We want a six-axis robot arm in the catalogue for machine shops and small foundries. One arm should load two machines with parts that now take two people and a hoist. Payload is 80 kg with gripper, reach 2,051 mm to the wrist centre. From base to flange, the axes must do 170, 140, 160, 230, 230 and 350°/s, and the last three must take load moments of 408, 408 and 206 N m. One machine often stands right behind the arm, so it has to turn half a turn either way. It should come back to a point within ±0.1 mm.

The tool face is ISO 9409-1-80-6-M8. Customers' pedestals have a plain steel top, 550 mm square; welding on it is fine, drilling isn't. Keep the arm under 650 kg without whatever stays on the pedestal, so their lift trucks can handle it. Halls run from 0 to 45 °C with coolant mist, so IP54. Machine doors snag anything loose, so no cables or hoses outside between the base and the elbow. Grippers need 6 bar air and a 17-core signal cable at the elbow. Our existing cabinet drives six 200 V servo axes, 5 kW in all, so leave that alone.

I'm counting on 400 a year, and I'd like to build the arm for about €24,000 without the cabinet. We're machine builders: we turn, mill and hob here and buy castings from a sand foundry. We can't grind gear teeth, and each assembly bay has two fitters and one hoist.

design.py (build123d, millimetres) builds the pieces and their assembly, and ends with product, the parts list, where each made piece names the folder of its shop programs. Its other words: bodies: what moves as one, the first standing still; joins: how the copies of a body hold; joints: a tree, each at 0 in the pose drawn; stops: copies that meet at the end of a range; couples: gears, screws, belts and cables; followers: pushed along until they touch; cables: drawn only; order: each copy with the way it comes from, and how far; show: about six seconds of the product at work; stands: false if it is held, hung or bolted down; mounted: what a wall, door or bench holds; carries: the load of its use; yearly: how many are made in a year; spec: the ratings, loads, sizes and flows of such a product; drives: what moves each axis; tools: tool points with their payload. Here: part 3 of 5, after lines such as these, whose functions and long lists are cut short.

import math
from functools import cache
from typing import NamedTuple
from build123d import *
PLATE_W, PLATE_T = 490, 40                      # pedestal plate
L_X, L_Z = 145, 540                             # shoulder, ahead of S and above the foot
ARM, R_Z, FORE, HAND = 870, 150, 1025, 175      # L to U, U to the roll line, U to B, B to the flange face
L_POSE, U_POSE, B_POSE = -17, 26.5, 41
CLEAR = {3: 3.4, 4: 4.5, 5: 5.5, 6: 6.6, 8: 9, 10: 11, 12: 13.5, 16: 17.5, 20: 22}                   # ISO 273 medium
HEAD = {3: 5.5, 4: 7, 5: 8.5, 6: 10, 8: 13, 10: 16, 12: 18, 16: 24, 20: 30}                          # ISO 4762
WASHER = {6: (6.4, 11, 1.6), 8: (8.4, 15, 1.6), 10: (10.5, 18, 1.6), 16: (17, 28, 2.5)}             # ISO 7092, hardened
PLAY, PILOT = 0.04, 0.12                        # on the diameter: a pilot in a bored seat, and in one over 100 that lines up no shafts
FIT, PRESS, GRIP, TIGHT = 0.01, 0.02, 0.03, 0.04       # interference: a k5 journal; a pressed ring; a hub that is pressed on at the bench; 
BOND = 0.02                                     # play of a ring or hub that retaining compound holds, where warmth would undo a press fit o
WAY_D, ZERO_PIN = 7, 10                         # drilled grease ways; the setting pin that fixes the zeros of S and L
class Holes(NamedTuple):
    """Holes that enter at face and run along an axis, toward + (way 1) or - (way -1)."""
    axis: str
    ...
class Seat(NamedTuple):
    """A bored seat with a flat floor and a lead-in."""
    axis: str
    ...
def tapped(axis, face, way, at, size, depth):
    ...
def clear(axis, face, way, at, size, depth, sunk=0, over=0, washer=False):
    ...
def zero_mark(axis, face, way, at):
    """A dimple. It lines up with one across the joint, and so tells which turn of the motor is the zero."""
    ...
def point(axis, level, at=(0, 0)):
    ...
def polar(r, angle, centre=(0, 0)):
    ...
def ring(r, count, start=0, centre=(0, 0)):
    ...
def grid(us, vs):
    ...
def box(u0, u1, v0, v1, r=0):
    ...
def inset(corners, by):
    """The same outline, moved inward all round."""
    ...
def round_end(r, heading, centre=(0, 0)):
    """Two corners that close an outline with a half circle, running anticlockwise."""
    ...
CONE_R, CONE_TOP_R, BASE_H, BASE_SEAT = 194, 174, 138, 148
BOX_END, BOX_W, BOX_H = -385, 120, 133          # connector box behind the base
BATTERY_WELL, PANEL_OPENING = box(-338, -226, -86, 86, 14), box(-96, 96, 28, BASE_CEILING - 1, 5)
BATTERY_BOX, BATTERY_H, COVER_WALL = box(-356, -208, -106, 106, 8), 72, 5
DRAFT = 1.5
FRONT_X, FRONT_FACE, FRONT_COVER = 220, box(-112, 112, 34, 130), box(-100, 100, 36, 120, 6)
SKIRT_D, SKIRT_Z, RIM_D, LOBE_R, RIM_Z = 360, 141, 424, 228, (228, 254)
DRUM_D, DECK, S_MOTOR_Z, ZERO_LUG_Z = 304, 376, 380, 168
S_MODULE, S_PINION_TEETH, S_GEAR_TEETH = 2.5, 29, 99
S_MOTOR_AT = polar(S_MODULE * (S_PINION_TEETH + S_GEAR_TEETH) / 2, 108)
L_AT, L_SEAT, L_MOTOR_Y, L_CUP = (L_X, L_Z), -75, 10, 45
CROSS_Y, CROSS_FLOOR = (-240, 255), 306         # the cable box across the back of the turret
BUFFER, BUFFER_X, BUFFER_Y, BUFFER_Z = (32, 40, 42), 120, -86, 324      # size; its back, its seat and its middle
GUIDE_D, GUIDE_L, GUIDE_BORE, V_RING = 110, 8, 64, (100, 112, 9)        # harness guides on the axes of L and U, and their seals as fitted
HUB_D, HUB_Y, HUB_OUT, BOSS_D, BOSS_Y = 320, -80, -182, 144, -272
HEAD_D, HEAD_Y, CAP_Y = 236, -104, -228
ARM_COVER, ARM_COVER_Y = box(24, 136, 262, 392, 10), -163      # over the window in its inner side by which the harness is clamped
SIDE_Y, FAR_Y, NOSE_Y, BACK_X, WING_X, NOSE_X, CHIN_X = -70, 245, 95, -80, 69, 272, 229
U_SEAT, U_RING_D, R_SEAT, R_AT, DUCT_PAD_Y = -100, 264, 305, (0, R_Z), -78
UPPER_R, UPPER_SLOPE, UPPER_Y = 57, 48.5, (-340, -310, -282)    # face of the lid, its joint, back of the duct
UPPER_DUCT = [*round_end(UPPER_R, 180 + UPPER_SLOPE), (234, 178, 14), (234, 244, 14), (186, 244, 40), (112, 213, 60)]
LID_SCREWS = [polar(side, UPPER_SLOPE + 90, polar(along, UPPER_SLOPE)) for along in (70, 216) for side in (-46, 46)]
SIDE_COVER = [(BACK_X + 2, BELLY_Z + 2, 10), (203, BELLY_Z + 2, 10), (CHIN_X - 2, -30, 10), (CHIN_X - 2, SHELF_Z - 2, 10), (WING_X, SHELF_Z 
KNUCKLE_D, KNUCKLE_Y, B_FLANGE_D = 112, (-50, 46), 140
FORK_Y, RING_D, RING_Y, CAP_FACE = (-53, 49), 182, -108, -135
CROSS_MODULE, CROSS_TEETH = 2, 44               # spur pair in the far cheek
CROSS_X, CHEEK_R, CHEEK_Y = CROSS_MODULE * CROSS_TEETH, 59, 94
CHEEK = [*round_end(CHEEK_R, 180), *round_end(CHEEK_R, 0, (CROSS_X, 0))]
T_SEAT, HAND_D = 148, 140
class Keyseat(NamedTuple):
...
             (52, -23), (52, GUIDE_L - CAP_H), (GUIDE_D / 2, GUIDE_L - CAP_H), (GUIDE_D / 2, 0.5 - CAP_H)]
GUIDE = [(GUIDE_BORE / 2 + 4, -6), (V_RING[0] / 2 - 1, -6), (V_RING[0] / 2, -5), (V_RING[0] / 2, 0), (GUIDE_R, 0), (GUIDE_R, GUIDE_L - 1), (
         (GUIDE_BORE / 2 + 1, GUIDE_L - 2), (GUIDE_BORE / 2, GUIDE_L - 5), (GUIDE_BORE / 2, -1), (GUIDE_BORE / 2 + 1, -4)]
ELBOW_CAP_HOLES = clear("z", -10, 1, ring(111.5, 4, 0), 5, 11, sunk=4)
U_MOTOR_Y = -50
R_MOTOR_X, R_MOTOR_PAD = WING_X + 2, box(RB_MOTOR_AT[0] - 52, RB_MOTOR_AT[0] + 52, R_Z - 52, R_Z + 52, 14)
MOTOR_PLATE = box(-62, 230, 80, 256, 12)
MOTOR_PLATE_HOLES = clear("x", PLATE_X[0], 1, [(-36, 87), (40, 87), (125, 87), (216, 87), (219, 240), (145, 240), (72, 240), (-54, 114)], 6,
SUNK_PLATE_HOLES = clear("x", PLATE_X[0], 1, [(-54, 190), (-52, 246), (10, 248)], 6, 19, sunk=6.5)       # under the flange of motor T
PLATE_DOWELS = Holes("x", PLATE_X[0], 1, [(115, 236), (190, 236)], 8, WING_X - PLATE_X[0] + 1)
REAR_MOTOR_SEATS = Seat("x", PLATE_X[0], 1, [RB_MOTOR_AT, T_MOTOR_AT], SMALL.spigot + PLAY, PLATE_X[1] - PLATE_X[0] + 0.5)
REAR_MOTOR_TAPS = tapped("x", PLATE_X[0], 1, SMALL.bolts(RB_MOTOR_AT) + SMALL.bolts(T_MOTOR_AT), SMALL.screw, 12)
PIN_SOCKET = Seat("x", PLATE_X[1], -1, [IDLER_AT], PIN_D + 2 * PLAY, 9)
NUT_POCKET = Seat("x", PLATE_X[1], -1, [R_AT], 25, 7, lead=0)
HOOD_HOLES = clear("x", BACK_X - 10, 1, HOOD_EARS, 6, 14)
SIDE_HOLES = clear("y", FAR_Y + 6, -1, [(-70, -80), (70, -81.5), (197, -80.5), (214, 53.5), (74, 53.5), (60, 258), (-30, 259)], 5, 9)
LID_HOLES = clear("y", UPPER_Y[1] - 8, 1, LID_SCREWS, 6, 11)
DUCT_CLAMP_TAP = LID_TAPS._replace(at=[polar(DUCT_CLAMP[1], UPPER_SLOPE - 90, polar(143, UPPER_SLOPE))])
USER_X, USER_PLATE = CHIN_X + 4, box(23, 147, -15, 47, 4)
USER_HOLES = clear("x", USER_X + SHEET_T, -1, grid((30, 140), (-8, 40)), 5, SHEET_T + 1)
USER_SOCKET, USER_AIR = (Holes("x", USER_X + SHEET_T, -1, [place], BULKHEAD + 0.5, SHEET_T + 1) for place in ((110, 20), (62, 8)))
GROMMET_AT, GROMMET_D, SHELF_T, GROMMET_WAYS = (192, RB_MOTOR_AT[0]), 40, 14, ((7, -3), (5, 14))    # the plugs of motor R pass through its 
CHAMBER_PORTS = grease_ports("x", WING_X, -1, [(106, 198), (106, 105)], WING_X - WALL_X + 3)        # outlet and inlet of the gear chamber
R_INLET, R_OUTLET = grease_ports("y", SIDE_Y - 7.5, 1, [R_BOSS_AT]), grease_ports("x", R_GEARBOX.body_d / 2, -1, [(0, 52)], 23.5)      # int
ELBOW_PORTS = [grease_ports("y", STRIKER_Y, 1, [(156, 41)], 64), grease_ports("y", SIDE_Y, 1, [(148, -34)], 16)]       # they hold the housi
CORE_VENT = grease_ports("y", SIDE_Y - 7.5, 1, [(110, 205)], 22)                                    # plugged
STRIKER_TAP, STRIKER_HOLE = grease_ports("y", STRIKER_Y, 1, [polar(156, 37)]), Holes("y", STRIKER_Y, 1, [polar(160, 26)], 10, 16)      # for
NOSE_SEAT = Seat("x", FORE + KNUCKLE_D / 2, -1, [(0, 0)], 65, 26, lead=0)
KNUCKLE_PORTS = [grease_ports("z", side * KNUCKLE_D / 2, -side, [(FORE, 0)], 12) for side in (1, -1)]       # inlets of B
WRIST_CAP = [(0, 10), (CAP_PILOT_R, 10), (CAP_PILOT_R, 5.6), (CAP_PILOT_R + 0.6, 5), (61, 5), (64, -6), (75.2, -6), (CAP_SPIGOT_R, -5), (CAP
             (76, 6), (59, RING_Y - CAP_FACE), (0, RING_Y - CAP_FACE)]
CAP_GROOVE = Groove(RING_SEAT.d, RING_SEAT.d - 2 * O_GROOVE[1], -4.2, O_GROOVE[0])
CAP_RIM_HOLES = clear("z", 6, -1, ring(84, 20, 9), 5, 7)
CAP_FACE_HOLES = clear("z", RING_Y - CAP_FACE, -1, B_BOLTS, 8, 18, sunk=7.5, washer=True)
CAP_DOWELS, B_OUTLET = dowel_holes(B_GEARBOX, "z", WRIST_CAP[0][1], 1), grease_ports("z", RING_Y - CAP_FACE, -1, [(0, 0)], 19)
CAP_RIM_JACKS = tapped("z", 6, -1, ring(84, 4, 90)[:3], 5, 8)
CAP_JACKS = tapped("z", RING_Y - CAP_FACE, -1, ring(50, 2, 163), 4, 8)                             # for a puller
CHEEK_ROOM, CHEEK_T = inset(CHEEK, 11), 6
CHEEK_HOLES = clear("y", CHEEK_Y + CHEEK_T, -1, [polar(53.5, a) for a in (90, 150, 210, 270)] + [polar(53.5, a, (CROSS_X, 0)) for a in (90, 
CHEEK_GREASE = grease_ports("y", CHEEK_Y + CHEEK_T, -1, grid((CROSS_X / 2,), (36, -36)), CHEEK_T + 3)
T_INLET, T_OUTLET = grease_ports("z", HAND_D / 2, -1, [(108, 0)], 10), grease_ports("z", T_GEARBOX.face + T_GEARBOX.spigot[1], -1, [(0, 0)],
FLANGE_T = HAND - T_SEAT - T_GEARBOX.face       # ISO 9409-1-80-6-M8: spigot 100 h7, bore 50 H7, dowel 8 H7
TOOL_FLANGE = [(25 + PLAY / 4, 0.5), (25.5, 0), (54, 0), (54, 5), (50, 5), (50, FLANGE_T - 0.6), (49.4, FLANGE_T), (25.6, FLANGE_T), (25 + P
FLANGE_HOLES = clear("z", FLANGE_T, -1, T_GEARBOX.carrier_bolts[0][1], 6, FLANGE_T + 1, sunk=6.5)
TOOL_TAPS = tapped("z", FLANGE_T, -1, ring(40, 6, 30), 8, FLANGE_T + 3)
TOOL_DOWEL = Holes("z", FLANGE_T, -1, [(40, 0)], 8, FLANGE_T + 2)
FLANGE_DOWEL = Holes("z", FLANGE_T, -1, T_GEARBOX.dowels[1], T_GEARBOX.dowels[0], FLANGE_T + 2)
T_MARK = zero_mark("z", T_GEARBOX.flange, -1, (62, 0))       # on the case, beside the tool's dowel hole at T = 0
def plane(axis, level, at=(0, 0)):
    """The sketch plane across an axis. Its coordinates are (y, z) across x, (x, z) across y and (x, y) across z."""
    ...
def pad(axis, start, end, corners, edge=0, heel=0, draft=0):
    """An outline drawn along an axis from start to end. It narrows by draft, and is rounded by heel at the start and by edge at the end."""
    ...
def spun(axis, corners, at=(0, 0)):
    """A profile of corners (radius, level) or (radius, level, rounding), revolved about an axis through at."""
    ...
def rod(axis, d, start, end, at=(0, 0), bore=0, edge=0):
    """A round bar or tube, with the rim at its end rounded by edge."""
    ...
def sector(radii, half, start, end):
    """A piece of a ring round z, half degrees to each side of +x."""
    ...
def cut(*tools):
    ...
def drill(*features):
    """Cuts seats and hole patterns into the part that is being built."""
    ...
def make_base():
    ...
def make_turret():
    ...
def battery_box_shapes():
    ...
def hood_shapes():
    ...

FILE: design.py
def duct_lid_shapes():
    joint = UPPER_Y[1]
    bevel = lambda face: pad("z", -100, 100, [(290, face - 8), (350, face - 8), (350, face + 16)]).rotate(Axis.Y, -UPPER_SLOPE)      # across its tip
    with BuildPart() as room:
        add(pad("y", joint + 4, UPPER_Y[0] + COVER_WALL, inset(UPPER_DUCT, 6), edge=4, draft=2))
        cut(*[spun("y", [(0, joint + 5), (18, joint + 5), (21, UPPER_Y[0]), (0, UPPER_Y[0])], at) for at in LID_SCREWS], bevel(UPPER_Y[0] + COVER_WALL + 1))
    with BuildPart() as p:
        add(pad("y", joint, UPPER_Y[0], UPPER_DUCT, edge=9, draft=2))
        cut(*[spun("y", [(0, joint - 8), (13, joint - 8, 3), (15, UPPER_Y[0] + 1), (18, UPPER_Y[0] - 1), (0, UPPER_Y[0] - 1)], at) for at in LID_SCREWS], bevel(UPPER_Y[0]))
    return p.part, room.part


def side_cover_shapes():
    with BuildPart() as p:
        add(pad("y", FAR_Y, FAR_Y + 6, SIDE_COVER, draft=3))
        add(pad("y", FAR_Y + 5, FAR_Y + 24, inset(SIDE_COVER, 18), edge=2.5, draft=3))
    return p.part, pad("y", FAR_Y - 4, FAR_Y + 19, inset(SIDE_COVER, 23), draft=3)


def cover(skin, room, *features):
    with BuildPart() as p:
        add(skin)
        cut(room)
        drill(*features)
    return p.part


def make_battery_box():
    return cover(*battery_box_shapes(), BATTERY_HOLES, BOARD_TAPS)


def make_motor_hood():
    return cover(*hood_shapes(), HOOD_HOLES)


def make_duct_lid():
    return cover(*duct_lid_shapes(), LID_HOLES)


def make_side_cover():
    return cover(*side_cover_shapes(), SIDE_HOLES)


def make_lead_cover():
    back, joint, front = LEAD_COVER_Y
    with BuildPart() as p:
        add(pad("y", back, front, LEAD_COVER, edge=3, draft=DRAFT))
        cut(pad("y", back - 4, front - COVER_WALL, inset(LEAD_COVER, COVER_WALL), edge=2, draft=DRAFT))
        cut(pad("y", back - 5, joint, box(-220, 160, 290, 440)), pad("y", back - 5, joint, box(-10, 200, 430, 650)))       # room for the end cover and the motors
        add([pad("y", LEAD_FACE, front - 2, [(x - 12, 313), (x + 12, 313), *round_end(12, 90, (x, z))]) for x, z in LEAD_COVER_HOLES.at])      # feet
        drill(LEAD_COVER_HOLES)
    return p.part


def flat(axis, start, end, corners, *features):
    """A plate with its holes."""
    with BuildPart() as p:
        add(pad(axis, start, end, corners))
        drill(*features)
    return p.part


def make_pedestal_plate():
    return flat("z", 0, PLATE_T, PEDESTAL, PLATE_TAPS)


def panel_windows():
    return [box(y - PANEL_WINDOW[0] / 2, y + PANEL_WINDOW[0] / 2, z - PANEL_WINDOW[1] / 2, z + PANEL_WINDOW[1] / 2, 2) for y, z in PANEL_PLUGS]


def make_connector_panel():
    with BuildPart() as p:
        add(pad("x", BOX_END - SHEET_T, BOX_END, PANEL))
        cut(*[pad("x", BOX_END - SHEET_T, BOX_END, window) for window in panel_windows()])
        drill(PANEL_HOLES, PANEL_PLUG_TAPS, PANEL_AIR)
    return p.part


def make_front_cover():
    return flat("x", FRONT_X, FRONT_X + SHEET_T, FRONT_COVER, FRONT_HOLES)


def make_arm_cover():
    return flat("y", ARM_COVER_Y, ARM_COVER_Y + SHEET_T, ARM_COVER, ARM_COVER_HOLES)


def make_end_cover():
    return flat("y", CROSS_Y[1], CROSS_Y[1] + END_T, END_COVER, END_HOLES, GLAND_HOLES)


def make_user_plate():
    return flat("x", USER_X, USER_X + SHEET_T, USER_PLATE, USER_HOLES, USER_SOCKET, USER_AIR)


def make_cheek_cover():
    return flat("y", CHEEK_Y, CHEEK_Y + CHEEK_T, CHEEK, CHEEK_HOLES, CHEEK_GREASE)


def make_motor_plate():
    return flat("x", *PLATE_X, MOTOR_PLATE, MOTOR_PLATE_HOLES, SUNK_PLATE_HOLES, PLATE_DOWELS, REAR_MOTOR_SEATS, REAR_MOTOR_TAPS, PIN_SOCKET, NUT_POCKET)


# outline, window and screw holes
PANEL_GASKET, BATTERY_GASKET, CHEEK_GASKET = (PANEL, PANEL_OPENING, PANEL_HOLES), (BATTERY_BOX, BATTERY_WELL, BATTERY_HOLES), (CHEEK, CHEEK_ROOM, CHEEK_HOLES)


def gasket(corners, window, holes):
    """A flat gasket on z = 0."""
    with BuildPart() as p:
        add(pad("z", 0, GASKET_T, corners))
        cut(pad("z", 0, GASKET_T, window))
        drill(Holes("z", GASKET_T, -1, holes.at, holes.d, GASKET_T))
    return p.part


def make_panel_gasket():
    return gasket(*PANEL_GASKET)


def make_battery_gasket():
    return gasket(*BATTERY_GASKET)


def make_cheek_gasket():
    return gasket(*CHEEK_GASKET)


def make_battery_board():
    return flat("z", 0, BOARD_T, box(-BOARD[0] / 2, BOARD[0] / 2, -BOARD[1] / 2, BOARD[1] / 2, BOARD_R), BOARD_HOLES, CELL_PEGS)


# ---------------------------------------------------------------- milled pieces
def make_stop_dog():
    with BuildPart() as p:
        add([sector(DOG_R, DOG_HALF, DOG_TOP - DOG_T, DOG_TOP), sector(DOG_R, TOOTH_HALF, SKIRT_Z, DOG_TOP - DOG_T)])
        drill(DOG_HOLES)
    return p.part


def make_stop_slider():
    with BuildPart() as p:
        add([sector(SLIDER_R, SLIDER_HALF, TRACK_Z, SLIDER_TOP), sector(SLIDER_R, NOSE_HALF, SLIDER_TOP, NOSE_TOP)])
    return p.part


# ---------------------------------------------------------------- turned pieces, along z
def turned(profile, *features, groove=None, keyseats=()):
    """A revolved profile with its groove, holes and keyseats."""
    with BuildPart() as p:
        add(spun("z", profile))
        if groove:
            cut(rod("z", groove.outside + 1, groove.start, groove.start + groove.width, bore=groove.d))
        drill(*features)
        for seat in keyseats:
            cut(pad("x", seat.radius - seat.key.sunk, seat.radius + seat.key.h, seat.outline(run_out=seat.key.w)))
    return p.part


def key_outline(key, level):
    return box(-key.w / 2, key.w / 2, level - key.length / 2, level + key.length / 2, key.w / 2)


def make_cable_tube():
    with BuildPart() as p:
        add(turned(CABLE_TUBE, TUBE_HOLES, groove=TUBE_GROOVE))
        cut(*[rod("z", groove.outside, groove.start, groove.start + groove.width) for groove in BARB_GROOVES])
    return p.part


def make_elbow_cap():
    return turned(ELBOW_CAP, ELBOW_CAP_HOLES)


def make_wrist_cap():
    return turned(WRIST_CAP, CAP_RIM_HOLES, CAP_FACE_HOLES, CAP_JACKS, CAP_RIM_JACKS, CAP_DOWELS, B_OUTLET, groove=CAP_GROOVE)


def make_tool_flange():
    return turned(TOOL_FLANGE, FLANGE_HOLES, TOOL_TAPS, TOOL_DOWEL, FLANGE_DOWEL)


def make_support_sleeve():
    return turned(SLEEVE, SLEEVE_HOLES)


def make_bearing_cartridge():
    return turned(CARTRIDGE, CARTRIDGE_HOLES)


def make_harness_guide():
    return turned(GUIDE)


def make_tube_guide():
    return turned(TUBE_GUIDE, groove=TUBE_GUIDE_NECK)


def make_idler_spacer():
    return turned(SPACER)


IDLER_PIN = [(0, PIN_X[0]), (PIN_D / 2 - 0.6, PIN_X[0]), (PIN_R, PIN_X[0] + 1), (PIN_R, WALL_X), (PIN_FOOT_R, WALL_X), (PIN_FOOT_R, PIN_X[1] - 1), (PIN_D / 2 - 0.6, PIN_X[1]), (0, PIN_X[1])]
# The bend tube's wrist end is fitted out under the bench press. At its elbow end, bearing and gear slide on in the robot.
B_SEAT_R, B_TAIL_R, NEEDLE_R = (B_JOURNAL + FIT) / 2, (B_JOURNAL - BOND) / 2, (NEEDLE[1] - PRESS) / 2
B_TUBE = [(NEEDLE_R + 0.3, B_TUBE_X[0]), (B_TAIL_R - 0.3, B_TUBE_X[0]), (B_TAIL_R, B_TUBE_X[0] + 0.6), (B_TAIL_R, B_SHOULDERS[0]), (B_TUBE_D / 2 - 0.4, B_SHOULDERS[0]), (B_TUBE_D / 2, B_SHOULDERS[0] + 1.5),
          (B_TUBE_D / 2, B_SHOULDERS[1]), (B_SEAT_R, B_SHOULDERS[1]), (B_SEAT_R, B_TUBE_X[1] - 1), (B_SEAT_R - 0.5, B_TUBE_X[1]), (NEEDLE_R + 0.3, B_TUBE_X[1]), (NEEDLE_R, B_TUBE_X[1] - 0.6),
          (NEEDLE_R, B_TUBE_X[1] - NEEDLE_DEPTH), (B_TUBE_BORE / 2, B_TUBE_X[1] - NEEDLE_DEPTH), (B_TUBE_BORE / 2, B_TUBE_X[0] + NEEDLE_DEPTH), (NEEDLE_R, B_TUBE_X[0] + NEEDLE_DEPTH), (NEEDLE_R, B_TUBE_X[0] + 0.6)]
T_SHAFT = [(0, T_SHAFT_X[0]), (T_SEAT_R - 0.5, T_SHAFT_X[0]), (T_SEAT_R, T_SHAFT_X[0] + 1), (T_SEAT_R, T_SHOULDERS[0]), (T_SHAFT_D / 2, T_SHOULDERS[0]),
           (T_SHAFT_D / 2, T_SHOULDERS[1]), (T_SEAT_R, T_SHOULDERS[1]), (T_SEAT_R, T_SHAFT_X[1] - 1), (T_SEAT_R - 0.5, T_SHAFT_X[1]), (0, T_SHAFT_X[1])]
T_SHAFT_TAPS, CROSS_SHAFT_TAPS = end_taps(*zip(T_SHAFT_X, (1, -1))), end_taps(*zip(CROSS_Y_ENDS, (1, -1)))


def make_idler_pin():
    return turned(IDLER_PIN)


def make_roll_tube():
    return turned(R_TUBE, groove=R_GROOVE, keyseats=R_KEYSEATS)


def make_bend_tube():
    return turned(B_TUBE, STEADY_TAP, groove=B_GROOVE, keyseats=B_KEYSEATS)


def make_steady_bush():
    return turned(STEADY, groove=STEADY_GROOVE)


def make_flange_shaft():
    return turned(T_SHAFT, *T_SHAFT_TAPS, keyseats=T_KEYSEATS)


def make_cross_shaft():
    return turned(CROSS_SHAFT, *CROSS_SHAFT_TAPS, keyseats=CROSS_KEYSEATS)


# ---------------------------------------------------------------- gears: a tooth and the keyway point to +x
def flank(module, teeth):
    """(radius, half the tooth's angle in degrees) up a 20 degree involute, from the root to past the tip."""
    pitch = module * teeth / 2
    base, root, tip = pitch * math.cos(math.radians(20)), pitch - 1.25 * module, pitch + 1.05 * module
    involute = lambda r: math.tan(a := math.acos(min(base / r, 1))) - a
    return [(r, math.degrees((math.pi / 2 - THINNED) * module / (2 * pitch) + involute(pitch) - involute(r))) for r in (root + (tip - root) * k / 5 for k in range(6))]


def gap(left, right):
    """The wire round one tooth space, from the points of its two flanks."""
    crown = [(a + b) / 2 * f for a, b, f in zip(left[-1], right[-1], (1.012, 1.012, 1))]
    return Wire([Edge.make_spline(left), Edge.make_three_point_arc(left[-1], crown, right[-1]), Edge.make_spline(right[::-1]), Edge.make_line(right[0], left[0])])


def keyway(bore, key, start, end):
    return pad("z", start, end, box(0, bore / 2 + key.way, -key.w / 2, key.w / 2))


def spur(gear, *features):
    side, step = flank(gear.module, gear.teeth), 360 / gear.teeth
    space = gap([(*polar(r, half), gear.first) for r, half in side], [(*polar(r, step - half), gear.first) for r, half in side])
    levels = [z for _, z in gear.blank]
    with BuildPart() as p:
        add(spun("z", gear.blank))
        with PolarLocations(0, gear.teeth):
            cut(Solid.extrude(Face(space), (0, 0, gear.last - gear.first)))
        if gear.key:
            cut(keyway(gear.bore, gear.key, min(levels), max(levels)))
        drill(*features)
    return p.part


def make_centre_gear():
    return spur(S_GEAR, S_GEAR_HOLES)


def make_turret_pinion():
    return spur(S_PINION)


def make_wrist_pinion():
    return spur(PINION)


def make_idler_gear():
    return spur(IDLER)


def make_roll_gear():
    return spur(R_GEAR)


def make_bend_gear():
    return spur(B_GEAR)


def make_flange_gear():
    return spur(T_GEAR)


def make_cross_gear():
    return spur(CROSS_GEAR)


def mitre(size, bore, key, *features):
    """A stock straight mitre gear. Its apex is the origin and its back lies toward +z."""
    teeth, face, front, back, hub_d = size
    s, pitch, virtual = math.sqrt(0.5), MODULE * teeth / 2, teeth * math.sqrt(2)
    small = 1 - face * s / pitch
    on_cone = lambda rise, f=1: ((pitch + rise * s) * f, (pitch - rise * s) * f)
    side = [(r - MODULE * virtual / 2, half * math.sqrt(2)) for r, half in flank(MODULE, virtual)]
    across = lambda level, sign: [(*polar(on_cone(rise)[0] / on_cone(rise)[1] * level, half if sign > 0 else 360 / teeth - half), level) for rise, half in side]
    toe, heel = on_cone(-1.7 * MODULE, small), on_cone(-1.7 * MODULE)
    with BuildPart() as p:
        add(spun("z", [(bore / 2, front), (toe[0] - 1, front), toe, on_cone(MODULE, small), on_cone(MODULE), heel, (hub_d / 2, heel[1]), (hub_d / 2, back), (bore / 2 + 0.2, back), (bore / 2, back - 0.2)]))
        with PolarLocations(0, teeth):
            cut(Solid.make_loft([gap(across(level, 1), across(level, -1)) for level in (pitch * small - 3, pitch + 3)], True))
        cut(keyway(bore, key, 0, back))
        drill(*features)
    return p.part


# ---------------------------------------------------------------- bought units
def octagon(across):
    return ring(across / 2 / math.cos(math.pi / 8), 8, 22.5)


def o_groove(d):
    return rod("z", d + O_GROOVE[0], -O_GROOVE[1], O_GROOVE[1], bore=d - O_GROOVE[0])


def socket(at, d):
    """A threaded round socket on the +x side of a motor."""
    x, z = at
    return pad("x", x - 6, x + 3, box(-d / 2 - 1, d / 2 + 1, z - d / 2 - 1, z + d / 2 + 1, 3)) + rod("x", d, x, x + SOCKET_H, (0, z))


def motor_stator(m):
    half, journal = m.square / 2, m.shaft_d + 5
    with BuildPart() as p:
        add(pad("z", -m.flange, 0, box(-half, half, -half, half, m.square / 7)))
        add(pad("z", -m.stator, -m.flange, octagon(m.square - 4)))
        add(spun("z", [(0, 0), (m.spigot / 2, 0), (m.spigot / 2, SPIGOT_H - 0.5), (m.spigot / 2 - 0.5, SPIGOT_H), (0, SPIGOT_H)]))
        for turn in range(0, 360, 90):      # cooling ribs
            cut(*[pad("z", -m.stator + 12, -m.flange - 12, box(half - 5, half, y - 2, y + 2)).rotate(Axis.Z, turn) for y in (k * m.square / 14 for k in range(-2, 3))])
        cut(rod("z", journal + PLAY, -m.stator, SPIGOT_H), rod("z", m.square * 0.55 + 1, -m.stator + 14, -m.flange - 10), o_groove(round(m.spigot) + 8))
        drill(clear("z", 0, -1, m.bolts(), m.screw, m.flange + 0.01))
    return p.part


def motor_rotor(m):
    journal = m.shaft_d + 5
    with BuildPart() as p:
        add(rod("z", journal, -m.stator - 8, SHOULDER))
        add(rod("z", m.square * 0.55, -m.stator + 15, -m.flange - 11))                  # magnets
        add(rod("z", m.square * 0.6, -m.stator - 16, -m.stator - 8))                    # brake disc
        add(rod("z", 10, -m.brake - 12, -m.stator - 16))                                # stub for the encoder
        add(spun("z", [(0, SHOULDER), (m.shaft_d / 2 - PLAY / 4, SHOULDER), (m.shaft_d / 2 - PLAY / 4, m.shaft - 0.5), (m.shaft_d / 2 - 0.5, m.shaft), (0, m.shaft)]))
        add(pad("x", 0, m.shaft_d / 2 + m.key.h - m.key.sunk, key_outline(m.key._replace(w=m.key.w - PLAY / 2), (m.shaft + SHOULDER) / 2)))
        drill(end_tap(m))
    return p.part


def end_tap(m):
    return tapped("z", m.shaft, -1, [(0, 0)], m.end_screw, 2.5 * m.end_screw)


def motor_brake(m):
    with BuildPart() as p:
        add(pad("z", -m.stator, -m.brake, [(*c, 6) for c in octagon(m.square - 4)], edge=2))
        add(socket(m.sockets[0], m.plug.d))
        cut(rod("z", m.square * 0.6 + 2, -m.stator, -m.stator - 16.3), rod("z", 11, -m.brake, -m.stator))
    return p.part


def motor_encoder(m):
    with BuildPart() as p:
        add(rod("z", m.encoder_d, -m.brake, -m.encoder, edge=5))
        add(socket(m.sockets[1], SIGNAL_PLUG.d))
        cut(rod("z", 10 + PLAY, -m.brake, -m.brake - 13))
    return p.part


@cache
def round_plug(plug):
    """It is screwed onto a socket that ends at z = 0, and its outlet points to +x."""
    with BuildPart() as p:
        add([rod("z", plug.d + 5, -8, 7, edge=1.5), rod("z", plug.d, 7, plug.high + plug.d / 2 + 1, edge=plug.d / 5), rod("x", plug.d - 3, 0, plug.reach, (0, plug.high), edge=3)])
        cut(rod("z", plug.d, -8, 0))
    return p.part


def inner_sizes(r):
    """Radii of a reducer's waist, bearing bore and bearing outside; levels of the four faces of its two main bearings."""
    back, front = -r.pilot + 1, r.face - r.thread - 3
    width = round((front - back) * 0.22)
    outer = min(r.pilot_d, r.carrier_d + 12) / 2 - 7
    return r.input_d / 2 + 7, outer - min(width, 14), outer, (back, back + width, front - width, front)


def case_holes(r):
    size, places = r.case_bolts
    return clear("z", r.flange, -1, places, size, r.flange + 0.01)

def carrier_taps(r):
    """They are blind, so that the grease stays in."""
    return [tapped("z", r.face, -1, places, size, L_SMALL_THREAD if places is L_SMALL_BOLTS else r.thread - 3) for size, places in r.carrier_bolts]


def reducer_case(r):
    waist, inner, outer, (z0, z1, z2, z3) = inner_sizes(r)
    mouth = r.carrier_d / 2 + 0.5
    with BuildPart() as p:
        add(spun("z", [(outer, -r.pilot), (r.pilot_d / 2 - 0.6, -r.pilot), (r.pilot_d / 2, 0.6 - r.pilot), (r.pilot_d / 2, 0), (r.flange_d / 2, 0), (r.flange_d / 2, r.flange, 0.5), (outer, r.flange)]))
        if r.body > r.flange:
            add(rod("z", r.body_d, r.flange, r.body, bore=2 * outer, edge=0.8))
        cut(rod("z", 2 * mouth, z3, r.face), o_groove(r.ring_d))
        add(rod("z", 2 * outer + 1, z1, z2, bore=2 * outer - 8))                        # pin ring
        drill(case_holes(r))
        if r is U_GEARBOX:
            add(pad("z", -r.pilot + 0.5, U_SEAT - U_MOTOR_Y, box(-65, 65, -65, 65, 19)))
            add(rod("z", r.pilot_d - 2, -r.pilot + 0.5, -r.pilot - 1.5, bore=120))
            cut(rod("z", MID.spigot + PLAY, U_SEAT - U_MOTOR_Y, 0))
            drill(U_MOTOR_TAPS)
        if r is R_GEARBOX:      # seam of the seal ring, and pads for the zero mark
            cut(rod("z", r.body_d + 2, 69, 70, bore=r.body_d - 2))
            add([pad("x", r.body_d / 2 - 3, r.body_d / 2 + 2, box(-15, 15, 72, 95, 3), edge=1).rotate(Axis.Z, turn) for turn in (90, 180)])
            drill(R_OUTLET, Holes("x", -r.body_d / 2 - 2, 1, grid((-10, 10), (90,)), 3.3, 3), zero_mark("x", -r.body_d / 2 - 2, 1, (0, 91)))
        if r is T_GEARBOX:
            drill(T_MARK)
    return p.part


U_MOTOR_TAPS = tapped("z", U_SEAT - U_MOTOR_Y, 1, MID.bolts(), MID.screw, 15)


def reducer_carrier(r):
    waist, inner, outer, (z0, z1, z2, z3) = inner_sizes(r)
    top = [(r.spigot[0] / 2, r.face), (r.spigot[0] / 2, r.face + r.spigot[1] - 0.5), (r.spigot[0] / 2 - 0.5, r.face + r.spigot[1]), (r.hollow / 2, r.face + r.spigot[1])] if r.spigot else [(0, r.face)]
    bore = (r.input_d + (INPUT_FLOAT if r in (L_GEARBOX, U_GEARBOX) else PLAY)) / 2
    with BuildPart() as p:
        add(spun("z", [(bore, z0), (inner, z0), (inner, z1), (waist, z1), (waist, z2), (inner, z2), (inner, z3), (inner + 2, z3), (inner + 2, z3 + 1), (r.carrier_d / 2, z3 + 1),
                       (r.carrier_d / 2, r.face - 0.5), (r.carrier_d / 2 - 0.5, r.face), *top, (r.hollow / 2, z3), (bore, z3)]))
        if r not in (L_GEARBOX, U_GEARBOX):
            cut(rod("z", r.input_d + 7, z3 - 6.05, z3 - 1.95))
        drill(*carrier_taps(r), dowel_holes(r, "z", r.face, -1)._replace(depth=r.dowels[0]))
        for place, end in zip(r.ways, (z0, z2)):        # the first leads through a post to the far end, a second only to the near disc
            cut(rod("z", WAY_D, end, r.face, place))
        if r is S_GEARBOX:
            cut(o_groove(CARRIER_RING).moved(Pos(0, 0, r.face)))
        if r is R_GEARBOX:
            drill(Seat("z", r.face + r.spigot[1], -1, [(0, 0)], *SEALS["R"][1:], lead=0.5))
        if r is B_GEARBOX:
            cut(rod("z", WAY_D, z3, r.face))
        if r is T_GEARBOX:
            drill(T_OUTLET)
    return p.part


def main_bearing(r):
    """One of the two angular-contact bearings that carry the joint."""
    waist, inner, outer, (z0, z1, z2, z3) = inner_sizes(r)
    return rod("z", 2 * outer, 0, z1 - z0, bore=2 * inner + PLAY)


def cycloid_disc(r, lobes=39):
    waist, inner, outer, (z0, z1, z2, z3) = inner_sizes(r)
    depth = outer / 55
    on_rim = lambda k, rise=0: (*polar(outer - 4.5 - depth + rise, 180 * k / lobes), 0)
    rim_line = [Edge.make_three_point_arc(on_rim(k - 0.5), on_rim(k, depth * (-1) ** k), on_rim(k + 0.5)) for k in range(2 * lobes)]
    with BuildPart() as p:
        add(Solid.extrude(Face(Wire(rim_line)), (0, 0, (z2 - z1) / 2 - 0.4)))
        cut(rod("z", 2 * waist, 0, z2 - z1), *[rod("z", 2 * WAY_D, 0, z2 - z1, (side * x, side * y)) for x, y in r.ways[:1] for side in (1, -1)])
    return p.part


S_INPUT_Z = S_SEAT - S_GEAR_Z
S_INPUT_TAPS = mates(S_GEAR_HOLES, S_INPUT_Z, 6, 10, way=1)
B_INPUT_Z, T_INPUT_Z = KNUCKLE_Y[0] + B_WHEEL[2] + 0.5, CROSS_X + T_MITRE[2] + 0.5 - T_SEAT       # where those two input shafts end
INPUT_TAPS = {"S": [S_INPUT_TAPS], "B": end_taps((B_INPUT_Z, 1)), "T": end_taps((T_INPUT_Z, 1))}


def input_end(r):
    return inner_sizes(r)[3][3] - 0.2


def draw_bolt_hole(r):
    """A bolt in the motor's end thread draws the input gear of L or U against the shaft's shoulder."""
    m, floor = (BIG, 10) if r is L_GEARBOX else (MID, 13)
    return clear("z", input_end(r), -1, [(0, 0)], m.end_screw, r.face, sunk=input_end(r) - floor)


def reducer_input(r):
    """The input gear, with what it takes: the centre gear, a motor's shaft, the roll tube or a mitre gear."""
    end = input_end(r)
    with BuildPart() as p:
        if r is S_GEARBOX:
            add(rod("z", r.input_d - PLAY / 2, S_INPUT_Z - 6, end, bore=TUBE_D + 6))
            add(rod("z", 132, S_INPUT_Z, S_INPUT_Z + 12, bore=TUBE_D + 6))
            drill(S_INPUT_TAPS)
        elif r is R_GEARBOX:
            add(rod("z", r.input_d, -r.pilot, end, bore=r.hollow - 2))
            drill(Seat("z", -r.pilot, 1, [(0, 0)], 44, 26))
            cut(keyway(44, KEY_8_LOW, -r.pilot, 8))
        elif r in (L_GEARBOX, U_GEARBOX):
            m, face = (BIG, L_SEAT - L_MOTOR_Y) if r is L_GEARBOX else (MID, U_SEAT - U_MOTOR_Y)
            add(rod("z", r.input_d, face + SHOULDER, end))
            drill(Seat("z", face + SHOULDER, 1, [(0, 0)], m.shaft_d, m.shaft - SHOULDER + 1), draw_bolt_hole(r))
            cut(keyway(m.shaft_d, m.key, face, face + m.shaft))
        else:
            tip, d, key = (B_INPUT_Z, B_INPUT_D, KEY_6) if r is B_GEARBOX else (T_INPUT_Z, T_JOURNAL, KEY_5)
            add([rod("z", r.input_d, tip + HUB_L - 0.5, end), rod("z", d - BOND, tip + HUB_L, tip, edge=0.5)])
            add(pad("x", 0, d / 2 + key.h - key.sunk, Keyseat(key, d / 2, tip, 1).outline()))
            drill(*end_taps((tip, 1)))
        if r not in (L_GEARBOX, U_GEARBOX):
            add(rod("z", r.input_d + 6, end - 5.8, end - 1.8, bore=r.input_d - 2))      # collar
    return p.part


# ---------------------------------------------------------------- standard parts
LOCK_NUTS = {BULKHEAD: (20, 4), GLAND: (30, 5)}      # across flats, height
DOWEL_L, CLAMP_T, PLUG_THREAD = 24, 2.5, 8
ANCHOR_WASHER, SPRING_WASHER, END_WASHER, WHEEL_WASHER, T_SHIM = (21, 37, 3), (20.2, 33.6, 4), (5.3, 21, 1.5), (5.3, 28, 1.5), (T_SHAFT_D + 0.1, THRUST[1], SHIM)
CROSS_SHIM = (BEARINGS["6202"][0] + 0.1, 21, SHIM)      # DIN 988
WAVE_WASHER = (PIN_D, 28, 0.5)                  # DIN 137, drawn flat


@cache
def screw(size, length):
    """ISO 4762."""
    head, key = HEAD[size] / 2, {3: 2.5, 4: 3, 5: 4, 6: 5, 8: 6, 10: 8, 12: 10, 16: 14, 20: 17}[size]
    with BuildPart() as p:
        add(spun("z", [(0, -length), (size / 2 - 0.5, -length), (size / 2, 0.5 - length), (size / 2, 0), (head, 0), (head, 0.9 * size), (head - 0.09 * size, size), (0, size)]))
        cut(pad("z", 0.45 * size, size, ring(key / math.sqrt(3), 6)))
    return p.part


@cache
def washer(bore, outside, thick):
    return rod("z", outside, 0, thick, bore=bore)


@cache
def inner_ring(name):
    bore, outside, width = BEARINGS[name]
    return rod("z", bore + 0.32 * (outside - bore), 0, width, bore=bore)


@cache
def outer_ring(name):
    bore, outside, width = BEARINGS[name]
    a, b, c = (bore + 0.32 * (outside - bore) + PLAY) / 2, (outside - 0.22 * (outside - bore)) / 2, outside / 2
    return spun("z", [(a, 0.3), (b, 0.3), (b, 0), (c, 0), (c, width), (b, width), (b, width - 0.3), (a, width - 0.3)])


def lip_seal(name):
    """Its open side, toward +z, faces the grease."""
    a, c, width = SEALS[name][0] / 2, SEALS[name][1] / 2, SEALS[name][2]
    wall = (c - a) / 4
    return spun("z", [(a, 0), (c, 0), (c, width), (c - wall, width), (c - wall, wall), (a + wall, wall), (a + wall, 0.8 * width), (a, 0.8 * width)])


def circlip(groove):
    """DIN 471, 0.1 thinner than its groove."""
    thick, eyes = groove.width - 0.1, [polar(groove.d / 2 + 2.6, side * 315 / groove.d) for side in (1, -1)]
    with BuildPart() as p:
        add([rod("z", groove.d + 5.6, 0, thick, (-0.7, 0)), *[rod("z", 5.4, 0, thick, at) for at in eyes]])
        cut(rod("z", groove.d, 0, thick), pad("z", 0, thick, box(0, groove.d, -0.8, 0.8)), *[rod("z", 2, 0, thick, at) for at in eyes])
    return p.part


def v_ring():
    """Its body is stretched over the guide, and its lip presses on the duct at -z."""
    shaft, outside, width = V_RING
    bore, lip = shaft - 3, -width - 0.3
    return spun("z", [(bore / 2, 0), (outside / 2 - 1, 0), (outside / 2 - 1, -4.5), (shaft / 2 + 2, -5), (outside / 2, lip + 1.3), (outside / 2, lip), (outside / 2 - 1.5, lip), (shaft / 2, -5.5), (bore / 2, -5)])


def spring_washer():
    """DIN 127 B, M20, pressed flat."""
    return washer(*SPRING_WASHER) - pad("z", 0, SPRING_WASHER[2], box(0, SPRING_WASHER[1], -0.8, 0.8))


@cache
def headless(size, length, key):
    """A set screw to ISO 4026, or a taper plug to DIN 906."""
    return spun("z", [(0, -length), (size / 2 - 0.6, -length), (size / 2, 0.6 - length), (size / 2, 0), (0, 0)]) - pad("z", -length / 2, 0, ring(key / math.sqrt(3), 6))


@cache
def o_ring(mean):
    with BuildPart() as p:
        Torus(mean / 2, O_CORD / 2)
    return p.part


@cache
def parallel_key(key):
    """DIN 6885; it lies on x = 0 and starts at z = 0."""
    return pad("x", 0, key.h, Keyseat(key, 0, 0, 1).outline())


@cache
def dowel(d, length):
    """ISO 2338."""
    return spun("z", [(0, 0), (0.4 * d, 0), (d / 2, 0.1 * d), (d / 2, length - 0.1 * d), (0.4 * d, length), (0, length)])


def eye_bolt():
    """DIN 580 M16."""
    with BuildPart() as p:
        add(spun("z", [(0, -27), (8, -27), (8, 0), (17.5, 0), (17.5, 6), (11, 13), (0, 13)]))
        with Locations(Plane.XZ.offset(0) * Pos(0, 34)):
            Torus(25, 7)
    return p.part


def stud_part(size, length, *solids):
    """A fitting that screws in by a stud below z = 0."""
    with BuildPart() as p:
        add(rod("z", size, 0, -length))
        add(list(solids))
    return p.part


@cache
def screw_plug():
    """DIN 908."""
    return stud_part(10, PLUG_THREAD, rod("z", 14, 0, 3, edge=0.5)) - pad("z", -2, 3, ring(2.9, 6))


def cable_gland():
    """It is split, and closes round two cables."""
    with BuildPart() as p:
        add(stud_part(GLAND, 13, pad("z", 0, 5, ring(17.3, 6, 30)), rod("z", 29, 5, 18, edge=4)))
        cut(rod("z", 20, -13, 6), *[rod("z", d + 0.2, 6, 18, (0, -above)) for d, above in GLAND_WAYS])
    return p.part


@cache
def lock_nut(size):
    across, high = LOCK_NUTS[size]
    return pad("z", 0, high, ring(across / math.sqrt(3), 6, 30)) - rod("z", size, 0, high)


@cache
def panel_socket():
    """A rectangular socket in its bulkhead housing. A locking lever at each end swings lengthwise."""
    w, h = PANEL_WINDOW
    with BuildPart() as p:
        add(pad("z", 0, 4, box(-21.5, 21.5, -56.5, 56.5, 4)))
        add(pad("z", 4, 27, box(-21.5, 21.5, -46.5, 46.5, 4)))
        add(pad("z", 0, -14, box(0.3 - w / 2, w / 2 - 0.3, 0.3 - h / 2, h / 2 - 0.3, 2)))
        for end in (1, -1):
            add(rod("x", 8, -28.5, 28.5, (end * 30, 16)))
            add([pad("x", side * 25.5, side * 28.5, box(end * 30 - 7, end * 30 + 7, 9, 36, 6)) for side in (1, -1)])
        cut(pad("z", 10, 27, box(-17.5, 17.5, -42.5, 42.5, 2)))
        drill(clear("z", 4, -1, SOCKET_SCREWS, 4, 4.01))
    return p.part


def air_fitting():
    """A bulkhead elbow that takes an 8 mm hose at each end."""
    with BuildPart() as p:
        add(stud_part(BULKHEAD, 10, pad("z", 0, 6, ring(11, 6)), rod("z", 14, 6, 28, edge=2), rod("y", 12, 0, 22, (0, 19))))
        cut(rod("z", 8, -10, 4), rod("z", 6, 4, 23), rod("y", 5.5, 0, 8, (0, 19)), rod("y", 8, 8, 22, (0, 19)))
    return p.part


def user_socket():
    """A 17-pole round socket under its dust cap."""
    return stud_part(BULKHEAD, 10, pad("z", 0, 4, ring(15, 6)), rod("z", 24, 4, 16), rod("z", 29, 16, 30, edge=2))


def stop_buffer():
    """It lies against a shoulder on z = 0; the screw only keeps it there. It takes a drive's peak torque, or the loaded arm sinking on a released brake; after a crash at speed it is renewed."""
    with BuildPart() as p:
        add(pad("z", 0, BUFFER[0], box(-BUFFER[1] / 2, BUFFER[1] / 2, -BUFFER[2] / 2, BUFFER[2] / 2, 4), edge=3))
        drill(BUFFER_HOLE)
    return p.part


def earth_lug():
    """A ring terminal to DIN 46234; its barrel points to -x."""
    with BuildPart() as p:
        add([pad("z", 0, LUG_T, box(-14, 0, -2.5, 2.5)), rod("z", 12, 0, LUG_T), pad("x", -LUG_L, -12, box(-3, 3, 0, 6, 2))])
        cut(rod("z", 6.5, 0, LUG_T), rod("x", 3.6, -LUG_L, -14, (0, 3)))
    return p.part


def toothed_washer():
    """DIN 6797 A, M6, pressed flat."""
    with BuildPart() as p:
        add(rod("z", 11, 0, TOOTHED_T, bore=6.4))
        with PolarLocations(0, 8):
            cut(pad("z", 0, TOOTHED_T, box(4.3, 6, -0.8, 0.8)))
    return p.part


CLIP_TAP = tapped("z", 0, -1, [(0, 0)], 8, 11)


def loom_clip(reach):
    """A rubber-lined two-part clip on a tapped boss, whose face is z = 0."""
    with BuildPart() as p:
        add([rod("z", 16, 0, 1 + CLIP_BORE / 2 - reach), rod("x", CLIP_BORE + 2 * CLAMP_T + 2, -10, 10, (0, -reach))])
        add(pad("x", -10, 10, box(-CLIP_BORE / 2 - 11, CLIP_BORE / 2 + 11, -reach - 2, -reach + 2, 1)))
        cut(rod("x", CLIP_BORE, -10, 10, (0, -reach)))
        drill(CLIP_TAP)
    return p.part


def loom_clamp(bore, beside, above):
    """A rubber-lined loop clamp to DIN 3016; its tab lies on z = 0."""
    with BuildPart() as p:
        add([rod("y", bore + 2 * CLAMP_T, -8, 8, (-beside, above)), pad("z", 0, CLAMP_T, box(-beside, 8, -7.5, 7.5, 3))])
        cut(rod("y", bore, -8, 8, (-beside, above)), rod("z", CLEAR[6], 0, CLAMP_T))
    return p.part


def grommet():
    """A split rubber bung with a way for each cable."""
    r = GROMMET_D / 2
    with BuildPart() as p:
        add(spun("z", [(0, -SHELF_T), (r - 1, -SHELF_T), (r, 2 - SHELF_T), (r, 0), (r + 3, 0), (r + 3, 2, 1), (0, 2)]))
        cut(*[rod("z", d + 0.2, -SHELF_T, 2, (x, 0)) for d, x in GROMMET_WAYS])
    return p.part


def sealing_cap():
    """A rubber-coated steel end cap, 65 x 8."""
    return spun("z", [(0, 6), (29, 6), (29, 0), (NOSE_SEAT.d / 2, 0), (NOSE_SEAT.d / 2, 8, 1), (0, 8)])


# ---------------------------------------------------------------- places
def at(axis, level, way=1, centre=(0, 0), spin=0):
    """Puts a piece's z along an axis (way 1) or against it (way -1), and its x at the angle spin."""
    return Location(Plane(point(axis, level, centre), point(axis, 0, polar(1, spin)), point(axis, way)))


def heads(frame, holes, lift=0):
    """Where the screws of a pattern bear, or the fittings of tapped holes."""
    return [frame * at(holes.axis, holes.face + holes.way * ((holes.sink[1] if holes.sink else 0) - lift), -holes.way, place) for place in holes.at]


def nuts(frame, holes):
    """Where the lock nuts of fittings bear, behind a plate."""
    return [frame * at(holes.axis, holes.face + holes.way * (holes.depth - 1), holes.way, place) for place in holes.at]


def up(z):
    return Pos(0, 0, z)


BASE = Pos(0, 0, PLATE_T)
LOWER = BASE * Pos(L_X, 0, L_Z) * Rot(0, L_POSE, 0)
ELBOW = LOWER * Pos(0, 0, ARM) * Rot(0, U_POSE - L_POSE, 0)
FOREARM = ELBOW * Pos(0, 0, R_Z)
WRIST = FOREARM * Pos(FORE, 0, 0) * Rot(0, B_POSE, 0)
SHAFTS = FOREARM * at("x", 0)

# Each gear is turned so that its teeth lie in its mate's gaps.
S_TOWARD = math.degrees(math.atan2(S_MOTOR_AT[1], S_MOTOR_AT[0]))
S_GEAR_SPIN, IDLER_SPIN, B_WHEEL_SPIN, CROSS_1_SPIN = S_TOWARD + 180 / S_GEAR_TEETH, 180 / WHEEL_TEETH, 180 / B_WHEEL[0], 180 / T_MITRE[0]
CROSS_2_SPIN = 180 + 180 / CROSS_TEETH - CROSS_1_SPIN - B_POSE
T_INPUT_SPIN = CROSS_2_SPIN + 180 / T_MITRE[0]
CROSS = [FOREARM * at("y", 0, 1, (FORE, 0), CROSS_1_SPIN), WRIST * at("y", 0, 1, (CROSS_X, 0), CROSS_2_SPIN)]
SLEEVES = [FOREARM * at("y", 0, 1, (FORE, 0)), WRIST * at("y", 0, 1, (CROSS_X, 0), 0)]
IDLERS = [ELBOW * at("x", x, 1, IDLER_AT, IDLER_SPIN) for x in (R_IDLER_X, B_IDLER_X)]

# axis: the motor, the place of its frame, and that of its rotor
MOTORS = {name: (motor, *[frame * at(axis, level, way, centre, spin) for spin in spins]) for name, motor, frame, axis, level, way, centre, spins in (
    ("S", BIG, BASE, "z", S_MOTOR_Z, -1, S_MOTOR_AT, (90, S_TOWARD + 180)), ("L", BIG, BASE, "y", L_MOTOR_Y, -1, L_AT, (270, 0)),
    ("U", MID, ELBOW, "y", U_MOTOR_Y, -1, (0, 0), (0, 0)), ("R", SMALL, ELBOW, "x", R_MOTOR_X, -1, RB_MOTOR_AT, (0, 0)),
    ("B", SMALL, ELBOW, "x", PLATE_X[0], 1, RB_MOTOR_AT, (270, 0)), ("T", SMALL, ELBOW, "x", PLATE_X[0], 1, T_MOTOR_AT, (270, 0)))}
# Which way the outlets of each motor's power plug and encoder plug are turned; 90 is toward its shaft.
PLUG_SPINS = {"S": (125, 180), "L": (270, 270), "U": (90, 180), "R": (45, 0), "B": (60, 0), "T": (0, 0)}
# axis: the reducer, and the places of its case, its carrier and its input
REDUCERS = {
    "S": (S_GEARBOX, BASE * at("z", S_SEAT, -1), BASE * at("z", S_SEAT, -1), BASE * at("z", S_SEAT, -1, spin=S_GEAR_SPIN)),
    "L": (L_GEARBOX, BASE * at("y", L_SEAT, -1, L_AT), LOWER * at("y", L_SEAT, -1), BASE * at("y", L_SEAT, -1, L_AT)),
    "U": (U_GEARBOX, ELBOW * at("y", U_SEAT, -1), LOWER * at("y", U_SEAT, -1, (0, ARM)), ELBOW * at("y", U_SEAT, -1)),
    "R": (R_GEARBOX, *[FOREARM * at("x", R_SEAT)] * 3),
    "B": (B_GEARBOX, FOREARM * at("y", KNUCKLE_Y[0], -1, (FORE, 0)), WRIST * at("y", KNUCKLE_Y[0], -1), FOREARM * at("y", KNUCKLE_Y[0], -1, (FORE, 0), B_WHEEL_SPIN)),
    "T": (T_GEARBOX, WRIST * at("x", T_SEAT), WRIST * at("x", T_SEAT), WRIST * at("x", T_SEAT, spin=T_INPUT_SPIN))}
CENTRE_GEAR, DOG_AT = BASE * at("z", S_GEAR_Z, spin=S_GEAR_SPIN), BASE * Rot(0, 0, 180)
ELBOW_CAP_AT, WRIST_CAP_AT, FLANGE_AT = LOWER * at("y", CAP_Y, 1, (0, ARM)), WRIST * at("y", RING_Y, -1), WRIST * at("x", HAND - FLANGE_T)
PANEL_AT, BATTERY_AT, CHEEK_AT = BASE * Pos(-GASKET_GAP, 0, 0), BASE * up(GASKET_GAP), WRIST * Pos(0, GASKET_GAP, 0)      # covers on gaskets
SQUEEZE = (GASKET_T - GASKET_GAP) / 2
BOARD_PLACE = BATTERY_AT * at("z", BOARD_Z, -1, BOARD_AT)
B_PINION_AT = FOREARM * at("x", FORE, -1)
PANEL_PLACES = [PANEL_AT * at("x", BOX_END - SHEET_T, -1, place) for place in PANEL_PLUGS]


def motor_parts(build, axes, turning=False):
    shape = build(MOTORS[axes[0]][0])
    return [MOTORS[axis][2 if turning else 1] * shape for axis in axes]


def motor_screws(axes, length):
    m = MOTORS[axes[0]][0]
    return [place * screw(m.screw, length) for axis in axes for place in heads(MOTORS[axis][1], clear("z", -m.flange, 1, m.bolts(), m.screw, 1))]


def motor_o_rings(axes):
    return [MOTORS[axis][1] * up(-O_GROOVE[1] / 2) * o_ring(round(MOTORS[axis][0].spigot) + 8) for axis in axes]


def plug_place(axis, which):
    m, frame, _ = MOTORS[axis]
    return frame * at("x", m.sockets[which][0] + SOCKET_H, 1, (0, m.sockets[which][1]), PLUG_SPINS[axis][which])


def reducer_part(build, axis, which):
    return REDUCERS[axis][which] * build(REDUCERS[axis][0])


def reducer_pair(build, axis):
    """The two main bearings or the two cycloid discs of a reducer; the discs stand half a turn apart."""
    r, case, carrier, _ = REDUCERS[axis]
    z0, z1, z2, z3 = inner_sizes(r)[3]
    shape = build(r)
    return [case * up(z) * shape for z in (z0, z2)] if build is main_bearing else [carrier * up(z1 + 0.2) * shape, carrier * up((z1 + z2) / 2 + 0.2) * Rot(0, 0, 180) * shape]


def case_screws(axis, length):
    """At S, the dog's longer screws take the holes at the back."""
    r, case, _, _ = REDUCERS[axis]
    own = [(x, y) for x, y in r.case_bolts[1] if axis != "S" or x > -polar(DOG_R[0], DOG_HALF)[0]]
    return screws(case, case_holes(r)._replace(at=own), r.case_bolts[0], length)


def case_o_ring(axis):
    return REDUCERS[axis][1] * up(O_GROOVE[1] / 2) * o_ring(REDUCERS[axis][0].ring_d)


def grooved_o_ring(frame, groove):
    return frame * up(groove.start + groove.width / 2) * o_ring(groove.d + O_GROOVE[1])


def screws(frame, holes, size, length, lift=0):
    return [place * screw(size, length) for place in heads(frame, holes, lift)]


def washers(frame, holes, size):
    return copies(washer(*WASHER[size]), heads(frame, holes))


def output_dowels(axis):
    r, _, carrier, _ = REDUCERS[axis]
    d, places = r.dowels
    return [carrier * Pos(*place, r.face - d) * dowel(d, 2 * d) for place in places]


def keys(frame, seats):
    return [frame * Pos(seat.radius - seat.key.sunk, 0, seat.start) * Rot(90 - 90 * seat.way, 0, 0) * parallel_key(seat.key) for seat in seats]


def clip_place(frame, hole, wall, turn):
    return heads(frame, hole, -wall)[0] * Rot(0, 0, turn)


def copies(shape, places):
    return [place * shape for place in places]


IDLER_BEARINGS = [place * up(z) for place in IDLERS for z in (0, BEARINGS["6202"][2])]
NECK_BEARINGS = [SHAFTS * up(B_SHOULDERS[1] + z) for z in (0, BEARINGS["6906"][2])]
CROSS_BEARING_PLACES = [place * up(z) for place in CROSS for z in CROSS_BEARINGS]
PINION_ENDS = [MOTORS[axis][2] * up(SMALL.shaft + 0.5) for axis in "RBT"]
B_WHEEL_AT = FOREARM * at("y", 0, -1, (FORE, 0), B_WHEEL_SPIN)
T_MITRES = [B_PINION_AT, *CROSS, WRIST * at("x", CROSS_X, spin=T_INPUT_SPIN)]
SHAFT_ENDS = [*[place * at("z", T_MITRE[2], -1) for place in T_MITRES], *[place * up(CROSS_GEAR_Y + HUB_L) for place in CROSS], FOREARM * at("x", T_GEAR_X - HUB_L, -1)]
WHEEL_END = B_WHEEL_AT * at("z", B_WHEEL[2], -1)
THRUST_PLACES = [FOREARM * at("x", end, way) for end, way in zip(B_TUBE_X, (-1, 1))]
GUIDE_PLACES = [LOWER * at("y", BOSS_Y), ELBOW_CAP_AT * up(-CAP_H)]
BUFFER_PLACES = heads(BASE, BUFFER_TAP) + [place for tap in (*U_BUFFER_TAPS, REAR_BUFFER_TAP) for place in heads(LOWER, tap)]
EARTH_PLACES = [heads(BASE, EARTH_TAP)[0], heads(LOWER, ARM_EARTH_TAP)[0] * Rot(0, 0, 180)]
# Each grease room has an inlet at one end of its gearing and an outlet at the other. port, its body, its frame, its holes
HEADED_PORTS = [("S outlet", "turret", BASE, S_OUTLET), ("L inlets", "turret", BASE, L_INLETS), ("L outlet", "lower arm", LOWER, L_OUTLET),
                ("chamber ports", "elbow", ELBOW, CHAMBER_PORTS), ("R inlet", "elbow", ELBOW, R_INLET), *[("side holes", "elbow", ELBOW, holes) for holes in (*ELBOW_PORTS, CORE_VENT, STRIKER_TAP)],
                ("cheek ports", "wrist", CHEEK_AT, CHEEK_GREASE)]
FLUSH_PORTS = [("base fixture holes", "base", BASE, BASE_PORTS), ("S inlet", "base", BASE, S_INLET), ("U inlet", "lower arm", LOWER, U_PORTS[0]), ("U outlet", "lower arm", LOWER, U_PORTS[1]), ("R outlet", "elbow", REDUCERS["R"][1], R_OUTLET),
               ("upper B inlet", "forearm", FOREARM, KNUCKLE_PORTS[0]), ("lower B inlet", "forearm", FOREARM, KNUCKLE_PORTS[1]), ("B outlet", "wrist", WRIST_CAP_AT, B_OUTLET),
               ("T inlet", "wrist", WRIST, T_INLET), ("T outlet", "flange", REDUCERS["T"][2], T_OUTLET)]
PORT_PLUGS = {piece: [(port, body, place) for port, body, frame, holes in ports for place in heads(frame, holes, lift)] for piece, ports, lift in (("Grease plug", HEADED_PORTS, 0), ("Flush plug", FLUSH_PORTS, -1))}
S_PINION_END = MOTORS["S"][2] * up(BIG.shaft + 0.5)

if __name__ == "__main__":
    assembly = Compound(children=[
        Pos() * make_pedestal_plate(),  # Pedestal plate-1
        BASE * make_base(),  # Base-1
        *copies(washer(*ANCHOR_WASHER), heads(BASE, ANCHOR_HOLES)),  # Anchor washer
        *copies(spring_washer(), heads(BASE, ANCHOR_HOLES, ANCHOR_WASHER[2])),  # Anchor spring washer
        *screws(BASE, ANCHOR_HOLES, 20, 65, ANCHOR_WASHER[2] + SPRING_WASHER[2]),  # Anchor screw
        BASE * make_front_cover(),  # Front cover-1
        *screws(BASE, FRONT_HOLES, 6, 12),  # Front cover screw
        BASE * make_stop_slider(),  # Stop slider-1
        *copies(rod("z", STOP_BUFFER[0], 0, STOP_BUFFER[1], edge=2), [BASE * Pos(*place, TRACK_Z) for place in STOP_POCKETS.at]),  # Stop buffer
        BASE * up(TUBE_Z) * make_cable_tube(),  # Cable tube-1
        grooved_o_ring(BASE * up(TUBE_Z), TUBE_GROOVE),  # Cable tube O-ring-1
        *screws(BASE * up(TUBE_Z), TUBE_HOLES, 6, 16),  # Cable tube screw
        *copies(make_tube_guide(), [BASE * at("z", TUBE_Z + end, way) for end, way in zip(TUBE_ENDS, (-1, 1))]),  # Tube guide
        BASE * plane("x", BOX_END - GASKET_GAP - SQUEEZE).location * make_panel_gasket(),  # Panel gasket-1
        PANEL_AT * make_connector_panel(),  # Connector panel-1
        *screws(PANEL_AT, PANEL_HOLES, 5, 12),  # Panel screw
        PANEL_PLACES[0] * panel_socket(),  # Power socket-1
        PANEL_PLACES[1] * panel_socket(),  # Drive socket-1
        PANEL_PLACES[2] * panel_socket(),  # Signal socket-1
        *screws(PANEL_AT, PANEL_PLUG_TAPS, 4, 8, lift=4),  # Socket screw

        *copies(air_fitting(), heads(PANEL_AT, PANEL_AIR) + heads(ELBOW, USER_AIR)),  # Air fitting
        *copies(lock_nut(BULKHEAD), nuts(PANEL_AT, PANEL_AIR) + nuts(ELBOW, USER_AIR) + nuts(ELBOW, USER_SOCKET)),  # Bulkhead nut
        *copies(toothed_washer(), EARTH_PLACES),  # Earth washer
        *copies(earth_lug(), [place * up(TOOTHED_T) for place in EARTH_PLACES]),  # Earth lug
        *copies(screw(6, 10), [place * up(TOOTHED_T + LUG_T) for place in EARTH_PLACES]),  # Earth screw
        BASE * at("z", BASE_CLAMP_TAP.face, 1, *BASE_CLAMP_TAP.at, -90) * loom_clamp(*BASE_CLAMP),  # Base harness clamp-1
        ELBOW * at("y", DUCT_CLAMP_TAP.face, -1, *DUCT_CLAMP_TAP.at, UPPER_SLOPE - 90) * loom_clamp(*DUCT_CLAMP),  # Duct harness clamp-1
        *screws(BASE, BASE_CLAMP_TAP, 6, 12, CLAMP_T) + screws(ELBOW, DUCT_CLAMP_TAP, 6, 12, CLAMP_T),  # Clamp screw
        BASE * up(BASE_SEAT - SQUEEZE) * make_battery_gasket(),  # Battery gasket-1
        BATTERY_AT * make_battery_box(),  # Battery box-1
        *screws(BATTERY_AT, BATTERY_HOLES, 5, 80),  # Battery box screw
        BOARD_PLACE * make_battery_board(),  # Battery board-1
        *screws(BOARD_PLACE, BOARD_HOLES, 3, 8),  # Board screw

        reducer_part(reducer_case, "S", 1),  # S reducer case-1
        reducer_part(reducer_carrier, "S", 2),  # S reducer carrier-1
        reducer_part(reducer_input, "S", 3),  # S reducer input-1
        *reducer_pair(main_bearing, "S"),  # S main bearing
        *reducer_pair(cycloid_disc, "S"),  # S cycloid disc
        case_o_ring("S"),  # S case O-ring-1
        *case_screws("S", 45),  # S case screw
        DOG_AT * make_stop_dog(),  # Stop dog-1
        *screws(DOG_AT, DOG_HOLES, 12, 60),  # Stop dog screw
        BASE * up(BASE_SEAT + O_GROOVE[1] / 2) * o_ring(CARRIER_RING),  # S carrier O-ring-1
        *screws(BASE, S_CARRIER_HOLES, 16, 65),  # S carrier screw
        CENTRE_GEAR * make_centre_gear(),  # Centre gear-1
        *screws(CENTRE_GEAR, S_GEAR_HOLES, 6, 20),  # Centre gear screw
        BASE * at("z", S_ROOF + SEALS["S"][2], -1) * lip_seal("S"),  # S lip seal-1
        BASE * make_turret(),  # Turret-1
        *motor_parts(motor_stator, "SL"),  # Large stator
        *motor_parts(motor_rotor, "SL", True),  # Large rotor
        *motor_parts(motor_brake, "SL"),  # Large brake
        *motor_parts(motor_encoder, "SL"),  # Large encoder
        *motor_o_rings("SL"),  # Large motor O-ring
        *motor_screws("SL", 35),  # Large motor screw
        MOTORS["S"][2] * up(SHOULDER) * make_turret_pinion(),  # Turret pinion-1
        S_PINION_END * washer(10.5, 44, 4),  # Turret pinion washer-1
        S_PINION_END * up(4) * screw(10, 25),  # Turret pinion screw-1
        heads(BASE, EYE_TAPS)[0] * eye_bolt(),  # Eye bolt-1
        *copies(stop_buffer(), BUFFER_PLACES),  # Buffer
        *[held for place in BUFFER_PLACES for held in screws(place, BUFFER_HOLE, 6, 20)],  # Buffer screw
        clip_place(BASE, CLIP_HOLE, CLIP_WALL, -LOOM_RISE) * loom_clip(CLIP_REACH),  # Turret harness clamp-1
        *screws(BASE, CLIP_HOLE, 8, 22),  # Turret clamp screw
        BASE * make_end_cover(),  # End cover-1
